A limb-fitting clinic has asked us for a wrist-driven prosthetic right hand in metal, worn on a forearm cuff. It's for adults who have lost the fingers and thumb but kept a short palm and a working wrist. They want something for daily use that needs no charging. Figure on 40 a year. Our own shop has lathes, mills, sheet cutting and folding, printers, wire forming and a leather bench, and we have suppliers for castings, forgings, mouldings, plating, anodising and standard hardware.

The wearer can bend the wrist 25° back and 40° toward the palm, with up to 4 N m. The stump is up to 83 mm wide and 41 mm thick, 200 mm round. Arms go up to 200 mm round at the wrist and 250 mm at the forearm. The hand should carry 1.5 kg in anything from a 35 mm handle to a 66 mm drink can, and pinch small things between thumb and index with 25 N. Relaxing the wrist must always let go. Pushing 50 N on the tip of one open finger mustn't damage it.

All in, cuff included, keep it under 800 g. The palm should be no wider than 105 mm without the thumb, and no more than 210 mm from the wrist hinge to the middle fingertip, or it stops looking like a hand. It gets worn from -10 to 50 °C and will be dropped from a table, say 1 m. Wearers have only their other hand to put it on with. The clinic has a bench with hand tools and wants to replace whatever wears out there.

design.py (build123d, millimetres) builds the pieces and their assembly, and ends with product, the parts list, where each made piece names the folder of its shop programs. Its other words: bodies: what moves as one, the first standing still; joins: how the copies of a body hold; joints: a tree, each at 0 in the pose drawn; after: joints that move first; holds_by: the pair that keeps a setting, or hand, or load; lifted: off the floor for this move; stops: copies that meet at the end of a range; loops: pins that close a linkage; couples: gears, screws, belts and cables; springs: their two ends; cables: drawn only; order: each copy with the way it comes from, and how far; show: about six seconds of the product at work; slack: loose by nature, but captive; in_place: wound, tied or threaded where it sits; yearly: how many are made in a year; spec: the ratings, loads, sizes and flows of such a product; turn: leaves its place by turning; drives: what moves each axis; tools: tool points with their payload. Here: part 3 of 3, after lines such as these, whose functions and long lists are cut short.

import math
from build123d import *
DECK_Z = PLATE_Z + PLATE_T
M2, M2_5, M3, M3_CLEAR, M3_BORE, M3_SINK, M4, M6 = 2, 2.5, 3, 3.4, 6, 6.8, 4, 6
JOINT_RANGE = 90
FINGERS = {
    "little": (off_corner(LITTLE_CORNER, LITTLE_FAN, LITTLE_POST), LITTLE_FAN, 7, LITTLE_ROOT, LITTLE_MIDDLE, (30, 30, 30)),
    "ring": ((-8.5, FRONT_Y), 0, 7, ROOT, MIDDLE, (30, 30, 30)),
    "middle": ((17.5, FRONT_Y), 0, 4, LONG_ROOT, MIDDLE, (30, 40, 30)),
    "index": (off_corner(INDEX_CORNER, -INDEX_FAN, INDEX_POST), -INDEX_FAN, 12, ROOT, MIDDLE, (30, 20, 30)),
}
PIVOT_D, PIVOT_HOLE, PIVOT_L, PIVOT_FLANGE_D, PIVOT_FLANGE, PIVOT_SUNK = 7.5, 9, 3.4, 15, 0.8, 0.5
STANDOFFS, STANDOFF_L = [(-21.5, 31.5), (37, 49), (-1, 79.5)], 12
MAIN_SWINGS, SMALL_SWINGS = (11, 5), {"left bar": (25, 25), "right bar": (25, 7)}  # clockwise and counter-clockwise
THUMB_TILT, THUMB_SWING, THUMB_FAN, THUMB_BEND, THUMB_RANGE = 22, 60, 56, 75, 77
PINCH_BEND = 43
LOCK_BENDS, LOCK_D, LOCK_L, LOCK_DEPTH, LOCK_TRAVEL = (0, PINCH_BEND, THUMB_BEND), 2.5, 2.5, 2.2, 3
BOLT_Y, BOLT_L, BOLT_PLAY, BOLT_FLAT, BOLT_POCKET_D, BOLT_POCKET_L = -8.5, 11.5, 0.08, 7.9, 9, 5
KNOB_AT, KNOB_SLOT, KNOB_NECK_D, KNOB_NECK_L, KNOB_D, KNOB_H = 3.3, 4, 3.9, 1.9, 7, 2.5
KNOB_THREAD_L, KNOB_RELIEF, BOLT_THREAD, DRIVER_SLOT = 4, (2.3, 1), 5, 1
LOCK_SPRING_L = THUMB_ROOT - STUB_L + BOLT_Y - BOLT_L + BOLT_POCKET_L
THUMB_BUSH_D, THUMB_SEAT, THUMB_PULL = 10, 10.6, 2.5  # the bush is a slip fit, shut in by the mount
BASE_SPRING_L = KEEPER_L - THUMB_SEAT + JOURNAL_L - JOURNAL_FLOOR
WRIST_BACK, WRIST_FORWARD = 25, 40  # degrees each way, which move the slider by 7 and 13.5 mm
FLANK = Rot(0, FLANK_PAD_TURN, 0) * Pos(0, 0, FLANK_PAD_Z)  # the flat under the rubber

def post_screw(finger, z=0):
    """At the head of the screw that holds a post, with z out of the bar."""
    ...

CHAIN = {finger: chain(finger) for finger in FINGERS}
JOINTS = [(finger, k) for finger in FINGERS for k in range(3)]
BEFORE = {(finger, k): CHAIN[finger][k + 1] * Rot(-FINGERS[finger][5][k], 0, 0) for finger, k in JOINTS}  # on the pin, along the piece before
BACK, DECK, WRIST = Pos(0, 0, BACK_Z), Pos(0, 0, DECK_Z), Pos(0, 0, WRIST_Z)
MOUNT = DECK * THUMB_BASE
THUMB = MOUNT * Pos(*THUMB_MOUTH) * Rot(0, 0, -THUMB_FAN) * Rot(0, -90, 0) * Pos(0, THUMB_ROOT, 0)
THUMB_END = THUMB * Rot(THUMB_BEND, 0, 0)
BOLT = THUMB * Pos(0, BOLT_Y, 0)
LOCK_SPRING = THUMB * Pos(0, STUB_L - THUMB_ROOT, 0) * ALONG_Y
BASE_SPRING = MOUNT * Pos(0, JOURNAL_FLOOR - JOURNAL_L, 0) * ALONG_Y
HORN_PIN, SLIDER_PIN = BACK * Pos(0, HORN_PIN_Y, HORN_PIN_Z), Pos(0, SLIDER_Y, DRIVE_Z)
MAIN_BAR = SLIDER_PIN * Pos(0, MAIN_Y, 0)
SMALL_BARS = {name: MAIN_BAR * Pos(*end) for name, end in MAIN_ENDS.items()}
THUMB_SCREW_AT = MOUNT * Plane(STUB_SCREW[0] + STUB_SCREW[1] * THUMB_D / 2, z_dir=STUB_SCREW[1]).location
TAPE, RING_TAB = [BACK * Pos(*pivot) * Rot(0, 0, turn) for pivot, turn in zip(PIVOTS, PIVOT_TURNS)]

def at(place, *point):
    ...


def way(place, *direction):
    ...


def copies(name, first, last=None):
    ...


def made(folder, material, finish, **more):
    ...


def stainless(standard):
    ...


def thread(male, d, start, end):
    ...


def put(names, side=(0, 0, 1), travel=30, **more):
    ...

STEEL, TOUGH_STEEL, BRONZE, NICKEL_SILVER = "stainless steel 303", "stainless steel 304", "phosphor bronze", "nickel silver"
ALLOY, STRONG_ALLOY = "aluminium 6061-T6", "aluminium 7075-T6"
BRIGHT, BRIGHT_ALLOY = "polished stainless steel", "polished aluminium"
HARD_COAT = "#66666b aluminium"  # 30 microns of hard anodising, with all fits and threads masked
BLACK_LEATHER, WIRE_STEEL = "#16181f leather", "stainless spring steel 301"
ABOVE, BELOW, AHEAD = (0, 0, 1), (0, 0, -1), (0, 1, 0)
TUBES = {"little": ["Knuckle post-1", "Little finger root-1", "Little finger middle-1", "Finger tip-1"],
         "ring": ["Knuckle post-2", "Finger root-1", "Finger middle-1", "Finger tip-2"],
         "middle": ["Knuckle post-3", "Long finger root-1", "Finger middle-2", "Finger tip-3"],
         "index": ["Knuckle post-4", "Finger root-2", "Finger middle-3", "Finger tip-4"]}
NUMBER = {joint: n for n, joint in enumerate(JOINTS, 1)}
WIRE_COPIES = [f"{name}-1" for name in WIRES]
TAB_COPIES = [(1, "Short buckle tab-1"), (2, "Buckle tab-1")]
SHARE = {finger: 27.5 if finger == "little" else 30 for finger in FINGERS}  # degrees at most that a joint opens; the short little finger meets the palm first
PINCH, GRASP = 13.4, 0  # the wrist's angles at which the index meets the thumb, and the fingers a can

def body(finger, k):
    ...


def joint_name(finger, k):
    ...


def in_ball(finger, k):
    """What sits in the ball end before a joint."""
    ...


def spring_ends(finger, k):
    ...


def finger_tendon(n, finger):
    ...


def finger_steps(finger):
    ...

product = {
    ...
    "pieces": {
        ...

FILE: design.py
        "Standoff": {"bought": "male-female hexagon standoff M3 x 12 + 6, 5.5 across flats, brass", "material": "brass", "finish": "brass", "grams": 2.67,
                     "threads": [thread(True, M3, (0, 0, -0.75), (0, 0, -6)), thread(False, M3, (0, 0, STANDOFF_L), (0, 0, 6))]},
        "Countersunk screw": stainless("ISO10642 M3x6"),
        "Button screw": stainless("ISO7380 M3x6"),
        "Slider": made("slider", BRONZE, "bronze"),
        "Slider dowel": {"bought": "ISO2338 4x12"},
        "Main balance bar": made("main_balance_bar", BRONZE, "bronze"),
        "Small balance bar": made("small_balance_bar", STEEL, "stainless steel"),
        "Tendon bobbin": made("tendon_bobbin", STEEL, "stainless steel"),
        "Tendon screw": stainless("ISO7380 M2.5x6"),
        # The digits are light, so that soft springs can open them; they are polished and clear anodised.
        **{name: made(name.lower().replace(" ", "_"), STRONG_ALLOY, BRIGHT_ALLOY) for name in (
            "Knuckle post", "Little finger root", "Finger root", "Long finger root", "Little finger middle", "Finger middle", "Finger tip", "Thumb root", "Thumb tip", "Thumb cap")},
        "Thumb end pad": made("thumb_end_pad", "rubber", "black rubber"),
        "Thumb flank pad": made("thumb_flank_pad", "rubber", "black rubber"),
        "Joint pin": made("joint_pin", STEEL, BRIGHT),
        "Pin screw": stainless("ISO7045 M2x4"),
        "Joint sleeve": made("joint_sleeve", BRONZE, "bronze"),
        **{name: made(name.lower().replace(" ", "_"), WIRE_STEEL, "stainless steel", flexible=True) for name in (
            "Knuckle spring", "Joint spring", "Middle joint spring", "Index joint spring", "End joint spring")},
        "Thumb mount": made("thumb_mount", STRONG_ALLOY, HARD_COAT),
        "Thumb pin": made("thumb_pin", STEEL, BRIGHT),
        "Lock bolt": made("lock_bolt", STRONG_ALLOY, HARD_COAT, threads=[thread(False, M3, (-BOLT_FLAT, -KNOB_AT, 0), (BOLT_THREAD - BOLT_FLAT, -KNOB_AT, 0))]),
        "Lock knob": made("lock_knob", STEEL, BRIGHT, threads=[thread(True, M3, (0, 0, -KNOB_RELIEF[1]), (0, 0, -KNOB_THREAD_L))]),
        "Lock spring": made("lock_spring", WIRE_STEEL, "stainless steel"),
    },
    "bodies": {
        "cuff": ["Cuff stay-1", *copies("Wrist bush", 1, 2)],
        "palm": ["Wrist bracket-1", "Wrist pin-1", "Base plate-1", "Palm frame-1", "Palm foam-1", "Palm pad-1", "Grip band-1", *WIRE_COPIES, *copies("Strap pivot", 1, 2), *copies("Clinch nut", 1, 2),
                 "Back cover-1", "Knuckle bar-1", "Thumb bush-1", "Thumb dowel-1", "Keeper screw-1", "Thumb base spring-1", *copies("Bar screw", 1, 3), *copies("Dowel", 1, 4),
                 *copies("Standoff", 1, 3), *copies("Countersunk screw", 1, 9), *copies("Button screw", 1, 4), *[name for finger in FINGERS for name in (TUBES[finger][0], *in_ball(finger, 0))]],
        "stump strap": ["Stump strap-1", "Cushion back-1", "Strap cushion-1"],
        "ring tab": ["Ring tab-1", "Strap ring-1"],
        "link": ["Link-1"],
        "slider": ["Slider-1", *copies("Slider dowel", 1, 2)],
        "main bar": ["Main balance bar-1"],
        **{name: [f"Small balance bar-{n}", f"Dowel-{4 + n}", *copies("Tendon bobbin", 2 * n - 1, 2 * n), *copies("Tendon screw", 2 * n - 1, 2 * n)] for n, name in enumerate(SMALL_BARS, 1)},
        **{body(finger, k): [TUBES[finger][k + 1], f"Joint pin-{NUMBER[finger, k]}", f"Pin screw-{NUMBER[finger, k]}", *in_ball(finger, k + 1)] for finger, k in JOINTS},
        "thumb root": ["Thumb mount-1", "Thumb root-1", "Thumb pin-1", "Pin screw-13", "Lock spring-1", "Button screw-5"],
        "thumb tip": ["Thumb tip-1", "Thumb cap-1", "Thumb end pad-1", "Thumb flank pad-1"],
        "bolt": ["Lock bolt-1", "Lock knob-1"],
    },
    "joins": [
        ["Foam pad-1", "Cuff stay-1", "glue"], ["Lining-1", "Foam pad-1", "glue"], ["Lining-1", "Cuff panel-1", "sew"],
        *[[tab, f"Buckle-{n}", "tie"] for n, tab in TAB_COPIES],  # each tab is folded round its buckle's bar and shut by the rivet
        *[[f"{side} binding-1", "Cuff panel-1", "sew"] for side in ("Left", "Right")], *[[f"{side} seam-1", f"{side} binding-1", "sew"] for side in ("Left", "Right")],
        *[[name, "Palm frame-1", "glue"] for name in ("Palm foam-1", "Palm pad-1", "Grip band-1", *WIRE_COPIES)], ["Palm pad-1", "Palm foam-1", "glue"],
        ["Cushion back-1", "Stump strap-1", "sew"], ["Strap cushion-1", "Cushion back-1", "sew"], ["Ring tab-1", "Strap ring-1", "tie"],  # the tab is folded round the ring, and shut by its pivot
        *[[nut, "Back cover-1", "press"] for nut in copies("Clinch nut", 1, 2)], ["Thumb dowel-1", "Palm frame-1", "press"],
        *[[pin, piece, "press"] for pin, piece in zip(copies("Dowel", 1, 6), [*["Wrist bracket-1"] * 2, *["Knuckle bar-1"] * 2, *copies("Small balance bar", 1, 2)])],
        *[[pin, "Slider-1", "press"] for pin in copies("Slider dowel", 1, 2)], ["Thumb cap-1", "Thumb tip-1", "glue"],
        ["Thumb end pad-1", "Thumb cap-1", "glue"], ["Thumb flank pad-1", "Thumb tip-1", "glue"],
    ],
    "joints": [
        {"name": "wrist", "type": "hinge", "on": "cuff", "moves": "palm", "at": at(WRIST, 0, 0, 0), "axis": [1, 0, 0], "range": [-WRIST_BACK, WRIST_FORWARD], "holds_by": "hand", "lifted": True},
        *[{"name": name, "type": "hinge", "on": "palm", "moves": name, "at": at(place, 0, 0, -PIVOT_L / 2), "axis": [0, 0, 1], "slack": True}
          for name, place in (("stump strap", TAPE), ("ring tab", RING_TAB))],
        {"name": "link", "type": "hinge", "on": "cuff", "moves": "link", "at": at(HORN_PIN, 0, 0, 0), "axis": [1, 0, 0]},
        {"name": "slider", "type": "slide", "on": "palm", "moves": "slider", "at": at(SLIDER_PIN, 0, 0, 0), "axis": [0, -1, 0]},
        {"name": "main bar", "type": "hinge", "on": "slider", "moves": "main bar", "at": at(MAIN_BAR, 0, 0, 0), "axis": [0, 0, 1], "range": [-MAIN_SWINGS[0], MAIN_SWINGS[1]], "holds_by": "load"},
        *[{"name": name, "type": "hinge", "on": "main bar", "moves": name, "at": at(SMALL_BARS[name], 0, 0, 0), "axis": [0, 0, 1], "range": [-back, forward], "holds_by": "load"}
          for name, (back, forward) in SMALL_SWINGS.items()],
        *[{"name": joint_name(finger, k), "type": "hinge", "on": body(finger, k - 1), "moves": body(finger, k), "at": at(BEFORE[finger, k], 0, 0, 0), "axis": way(BEFORE[finger, k], 1, 0, 0),
           "range": [-FINGERS[finger][5][k], JOINT_RANGE - FINGERS[finger][5][k]]} for finger, k in JOINTS],
        {"name": "thumb base", "type": "turn-slide", "on": "palm", "moves": "thumb root", "at": at(MOUNT, 0, 0, 0), "axis": [0, 1, 0], "range": {"slide": [0, THUMB_PULL], "turn": [-THUMB_SWING, 0]},
         "after": {"thumb base.slide": THUMB_PULL}, "holds_by": ["Thumb dowel-1", "Thumb mount-1"]},
        {"name": "thumb lock", "type": "slide", "on": "thumb root", "moves": "bolt", "at": at(BOLT, 0, 0, 0), "axis": way(BOLT, 0, -1, 0), "range": [0, LOCK_TRAVEL]},
        {"name": "thumb joint", "type": "hinge", "on": "thumb root", "moves": "thumb tip", "at": at(THUMB, 0, 0, 0), "axis": way(THUMB, 1, 0, 0), "range": [-THUMB_BEND, THUMB_RANGE - THUMB_BEND],
         "after": {"thumb lock": LOCK_TRAVEL}, "holds_by": ["Lock bolt-1", "Thumb tip-1"]},
    ],
    "loops": [{"between": ["link", "slider"], "at": at(SLIDER_PIN, 0, 0, 0), "axis": [1, 0, 0]}],

    "stops": [
        *[{"joint": "wrist", "at": end, "between": ["Wrist bracket-1", "Cuff leaf-1"]} for end in (-WRIST_BACK, WRIST_FORWARD)],
        *[{"joint": "main bar", "at": end, "between": ["Main balance bar-1", "Slider-1"]} for end in (-MAIN_SWINGS[0], MAIN_SWINGS[1])],
        *[{"joint": name, "at": end, "between": [f"Small balance bar-{n}", "Main balance bar-1"]} for n, (name, (back, forward)) in enumerate(SMALL_SWINGS.items(), 1) for end in (-back, forward)],
        *[{"joint": joint_name(finger, k), "at": end - FINGERS[finger][5][k], "between": [TUBES[finger][k + 1], TUBES[finger][k]]} for finger, k in JOINTS for end in (0, JOINT_RANGE)],
        *[{"joint": "thumb base.turn", "at": end, "between": ["Thumb mount-1", "Thumb dowel-1"]} for end in (-THUMB_SWING, 0)],
        *[{"joint": "thumb base.slide", "at": end, "between": ["Thumb mount-1", other]} for end, other in ((0, "Palm frame-1"), (THUMB_PULL, "Keeper screw-1"))],
        *[{"joint": "thumb joint", "at": end - THUMB_BEND, "between": ["Thumb tip-1", "Thumb root-1"]} for end in (0, THUMB_RANGE)],
        *[{"joint": "thumb lock", "at": end, "between": ["Lock knob-1", "Thumb root-1"]} for end in (0, LOCK_TRAVEL)],
    ],
    "couples": [{"follows": joint_name(finger, k), "drive": "wrist", "ratio": min(FINGERS[finger][5][k], SHARE[finger]) / WRIST_BACK, "cable": True} for finger, k in JOINTS],
    "springs": [
        *[spring_ends(finger, k) for finger, k in JOINTS],
        {"copy": "Lock spring-1", "from": ["thumb root", at(LOCK_SPRING, 0, 0, 0)], "to": ["bolt", at(LOCK_SPRING, 0, 0, LOCK_SPRING_L)]},
        {"copy": "Thumb base spring-1", "from": ["thumb root", at(BASE_SPRING, 0, 0, 0)], "to": ["palm", at(BASE_SPRING, 0, 0, BASE_SPRING_L)]},
    ],
    # The hand is body-powered: it has no supply, motor, sensor or board. These are its tendons, of braided UHMWPE line that breaks at 900 N.
    # Each has a locked, buried eye splice round its bobbin and a glued Estar stopper knot in the fingertip, so no clamp holds the 170 N of a pinch.
    "cables": [finger_tendon(n, finger) for n, finger in enumerate(FINGERS)],
    # The tendons are threaded from the posts, knotted, hooked over their bobbins and trimmed with the fingers straight and the bars level, before the back cover goes on.
    "order": [
        {"put": ["Cuff leaf-1"]},
        put("Cuff stay-1"), put(copies("Leaf rivet", 1, 4)), put("Cuff panel-1", BELOW),
        put(copies("Rivet washer", 1, 4), BELOW), put(copies("Stay rivet", 1, 4)),
        {"group": "horn", "steps": [{"put": ["Horn-1"]}, {"group": "tensioner", "steps": [{"put": ["Tension screw-1"]}, put("Lock nut-1", (0, 1, 0), 12)]}, put("@tensioner", (0, -1, 0), 12)]},
        put("@horn", BELOW), put(copies("Horn screw", 1, 2), BELOW, 15),
        put(["Strap-1", "Long strap-1"], BELOW),
        *[step for n, tab in TAB_COPIES for step in (  # the tab is folded once round the bar
            {"group": f"buckle {n}", "steps": [{"put": [f"Buckle-{n}"]}, {"put": [tab], "in_place": "wound"}]}, put(f"@buckle {n}", BELOW))],
        put(copies("Cuff rivet", 1, 4)), put(["Left binding-1", "Right binding-1"]), {"put": ["Left seam-1", "Right seam-1"], "in_place": "threaded"},
        put("Foam pad-1"), put("Lining-1"),
        {"group": "hand", "steps": [
            {"put": ["Base plate-1"]},
            {"group": "bracket", "steps": [{"put": ["Wrist bracket-1"]}, put(copies("Dowel", 1, 2), ABOVE, 10)]}, put("@bracket"), put(copies("Button screw", 1, 4), BELOW, 10),
            put("Slider-1"), put("Link-1", BELOW), put("Slider dowel-1", (1, 0, 0), 15),
            {"group": "balancer", "steps": [{"put": ["Main balance bar-1"]}, put(copies("Small balance bar", 1, 2), (0, 1, 0), 15), put(copies("Dowel", 5, 6), BELOW, 10),
                                            put(copies("Tendon bobbin", 1, 4), BELOW, 10), put(copies("Tendon screw", 1, 4), BELOW, 10)]},
            put("@balancer", (0, 1, 0), 50), put("Slider dowel-2", BELOW, 15),
            {"group": "palm shell", "steps": [{"put": ["Palm frame-1"]}, put("Thumb bush-1", AHEAD, 12),
                                              put("Thumb mount-1", AHEAD, 12, turn={"at": at(MOUNT, 0, 0, 0), "axis": [0, 1, 0], "angle": -THUMB_SWING}),
                                              put("Thumb dowel-1", AHEAD, 30),  # it is driven in through the mount
                                              put("Thumb base spring-1", AHEAD, 25), put("Keeper screw-1", AHEAD, 35),
                                              put("Palm foam-1"), put(["Palm pad-1", "Grip band-1"]), *[put(name, ABOVE, 15) for name in WIRE_COPIES]]},
            put("@palm shell"),
            {"group": "fingers", "steps": [{"put": ["Knuckle bar-1"]}, put(copies("Dowel", 3, 4), ABOVE, 10), *[step for n, finger in enumerate(FINGERS, 1) for step in (
                {"group": finger, "steps": finger_steps(finger)}, put("@" + finger, way(CHAIN[finger][0], 0, 1, 0), 15),
                put(f"Countersunk screw-{n}", way(post_screw(finger), 0, 0, 1), 10))]]},
            put("@fingers", BELOW), put(copies("Bar screw", 1, 3), BELOW, 20), put(copies("Standoff", 1, 3), BELOW, 20),
            {"group": "thumb", "steps": [
                {"put": ["Thumb tip-1"]}, put("Thumb cap-1", way(THUMB_END, 0, 1, 0), 10), put("Thumb end pad-1", way(THUMB_END, 0, 1, 0), 10),
                put("Thumb flank pad-1", way(THUMB_END * FLANK, 0, 0, 1), 10), put("Thumb root-1", way(THUMB, 0, -1, 0), 30),
                put("Thumb pin-1", way(THUMB, 1, 0, 0), 24), put("Pin screw-13", way(THUMB, -1, 0, 0), 8),
                put("Lock bolt-1", way(THUMB, 0, -1, 0), 30), put("Lock knob-1", way(THUMB, -1, 0, 0), 10), put("Lock spring-1", way(THUMB, 0, -1, 0), 20)]},
            put("@thumb", way(THUMB, 0, 1, 0), 15), put("Button screw-5", way(THUMB_SCREW_AT, 0, 0, 1), 10),
            {"group": "cover", "steps": [{"put": ["Back cover-1"]}, put(copies("Clinch nut", 1, 2), ABOVE, 15)]}, put("@cover", BELOW), put(copies("Countersunk screw", 5, 7), BELOW, 10),
            {"group": "ring tab", "steps": [{"put": ["Strap ring-1"]}, {"put": ["Ring tab-1"], "in_place": "wound"}]}, put("@ring tab", BELOW),
            put(copies("Strap pivot", 1, 2), BELOW, 10), put(copies("Countersunk screw", 8, 9), BELOW, 10),
            {"put": ["Stump strap-1"], "in_place": "threaded"},
            put("Cushion back-1", BELOW), put("Strap cushion-1", BELOW)]},
        put("Wrist bush-1", (-1, 0, 0), 18), put("Wrist bush-2", (1, 0, 0), 18),
        put("@hand", (0, 1, 0), 30), put("Wrist pin-1", (1, 0, 0), 45), put("Link pin-1", (1, 0, 0), 12), put("Link clip-1", BELOW, 8),  # these two pins free the hand from the cuff
    ],
    "show": [
        {"move": {"wrist": -WRIST_BACK}, "seconds": 0.5},
        {"move": {"wrist": WRIST_FORWARD}, "seconds": 0.9},
        {"move": {"wrist": -WRIST_BACK, "thumb base.slide": THUMB_PULL, "thumb lock": LOCK_TRAVEL}, "seconds": 0.7},
        {"move": {"thumb base.turn": -THUMB_SWING, "thumb joint": PINCH_BEND - THUMB_BEND}, "seconds": 0.5},
        {"move": {"thumb base.slide": 0, "thumb lock": 0}, "seconds": 0.2},
        {"move": {"wrist": PINCH}, "seconds": 0.7},
        {"move": {"wrist": -WRIST_BACK, "thumb lock": LOCK_TRAVEL}, "seconds": 0.5},
        {"move": {"thumb joint": -THUMB_BEND}, "seconds": 0.4},
        {"move": {"wrist": GRASP, "thumb lock": 0}, "seconds": 0.7},
        {"move": {"wrist": -WRIST_BACK, "thumb base.slide": THUMB_PULL, "thumb lock": LOCK_TRAVEL}, "seconds": 0.5},
        {"move": {"thumb joint": 0, "thumb base.turn": 0}, "seconds": 0.5},
        {"move": {"wrist": 0, "thumb base.slide": 0, "thumb lock": 0}, "seconds": 0.4},
    ],
    "drives": [],  # the wearer's wrist is the only power
    "tools": [{"on": "Palm frame-1", "at": [5, 107, DECK_Z + 42], "payload_kg": 1.5}],
    "spec": {"grams": 680,
             "use": "worn, held", "celsius": [-10, 50], "drop_mm": 1000,  # worn every day, and kept dry for its leather
             "loads": [{"joint": "wrist", "newton_metres": 4}, {"joint": "thumb base.turn", "newton_metres": 2}, {"joint": "thumb joint", "newton_metres": 1.1},
                       {"joint": "index knuckle", "newton_metres": 2}]},
}
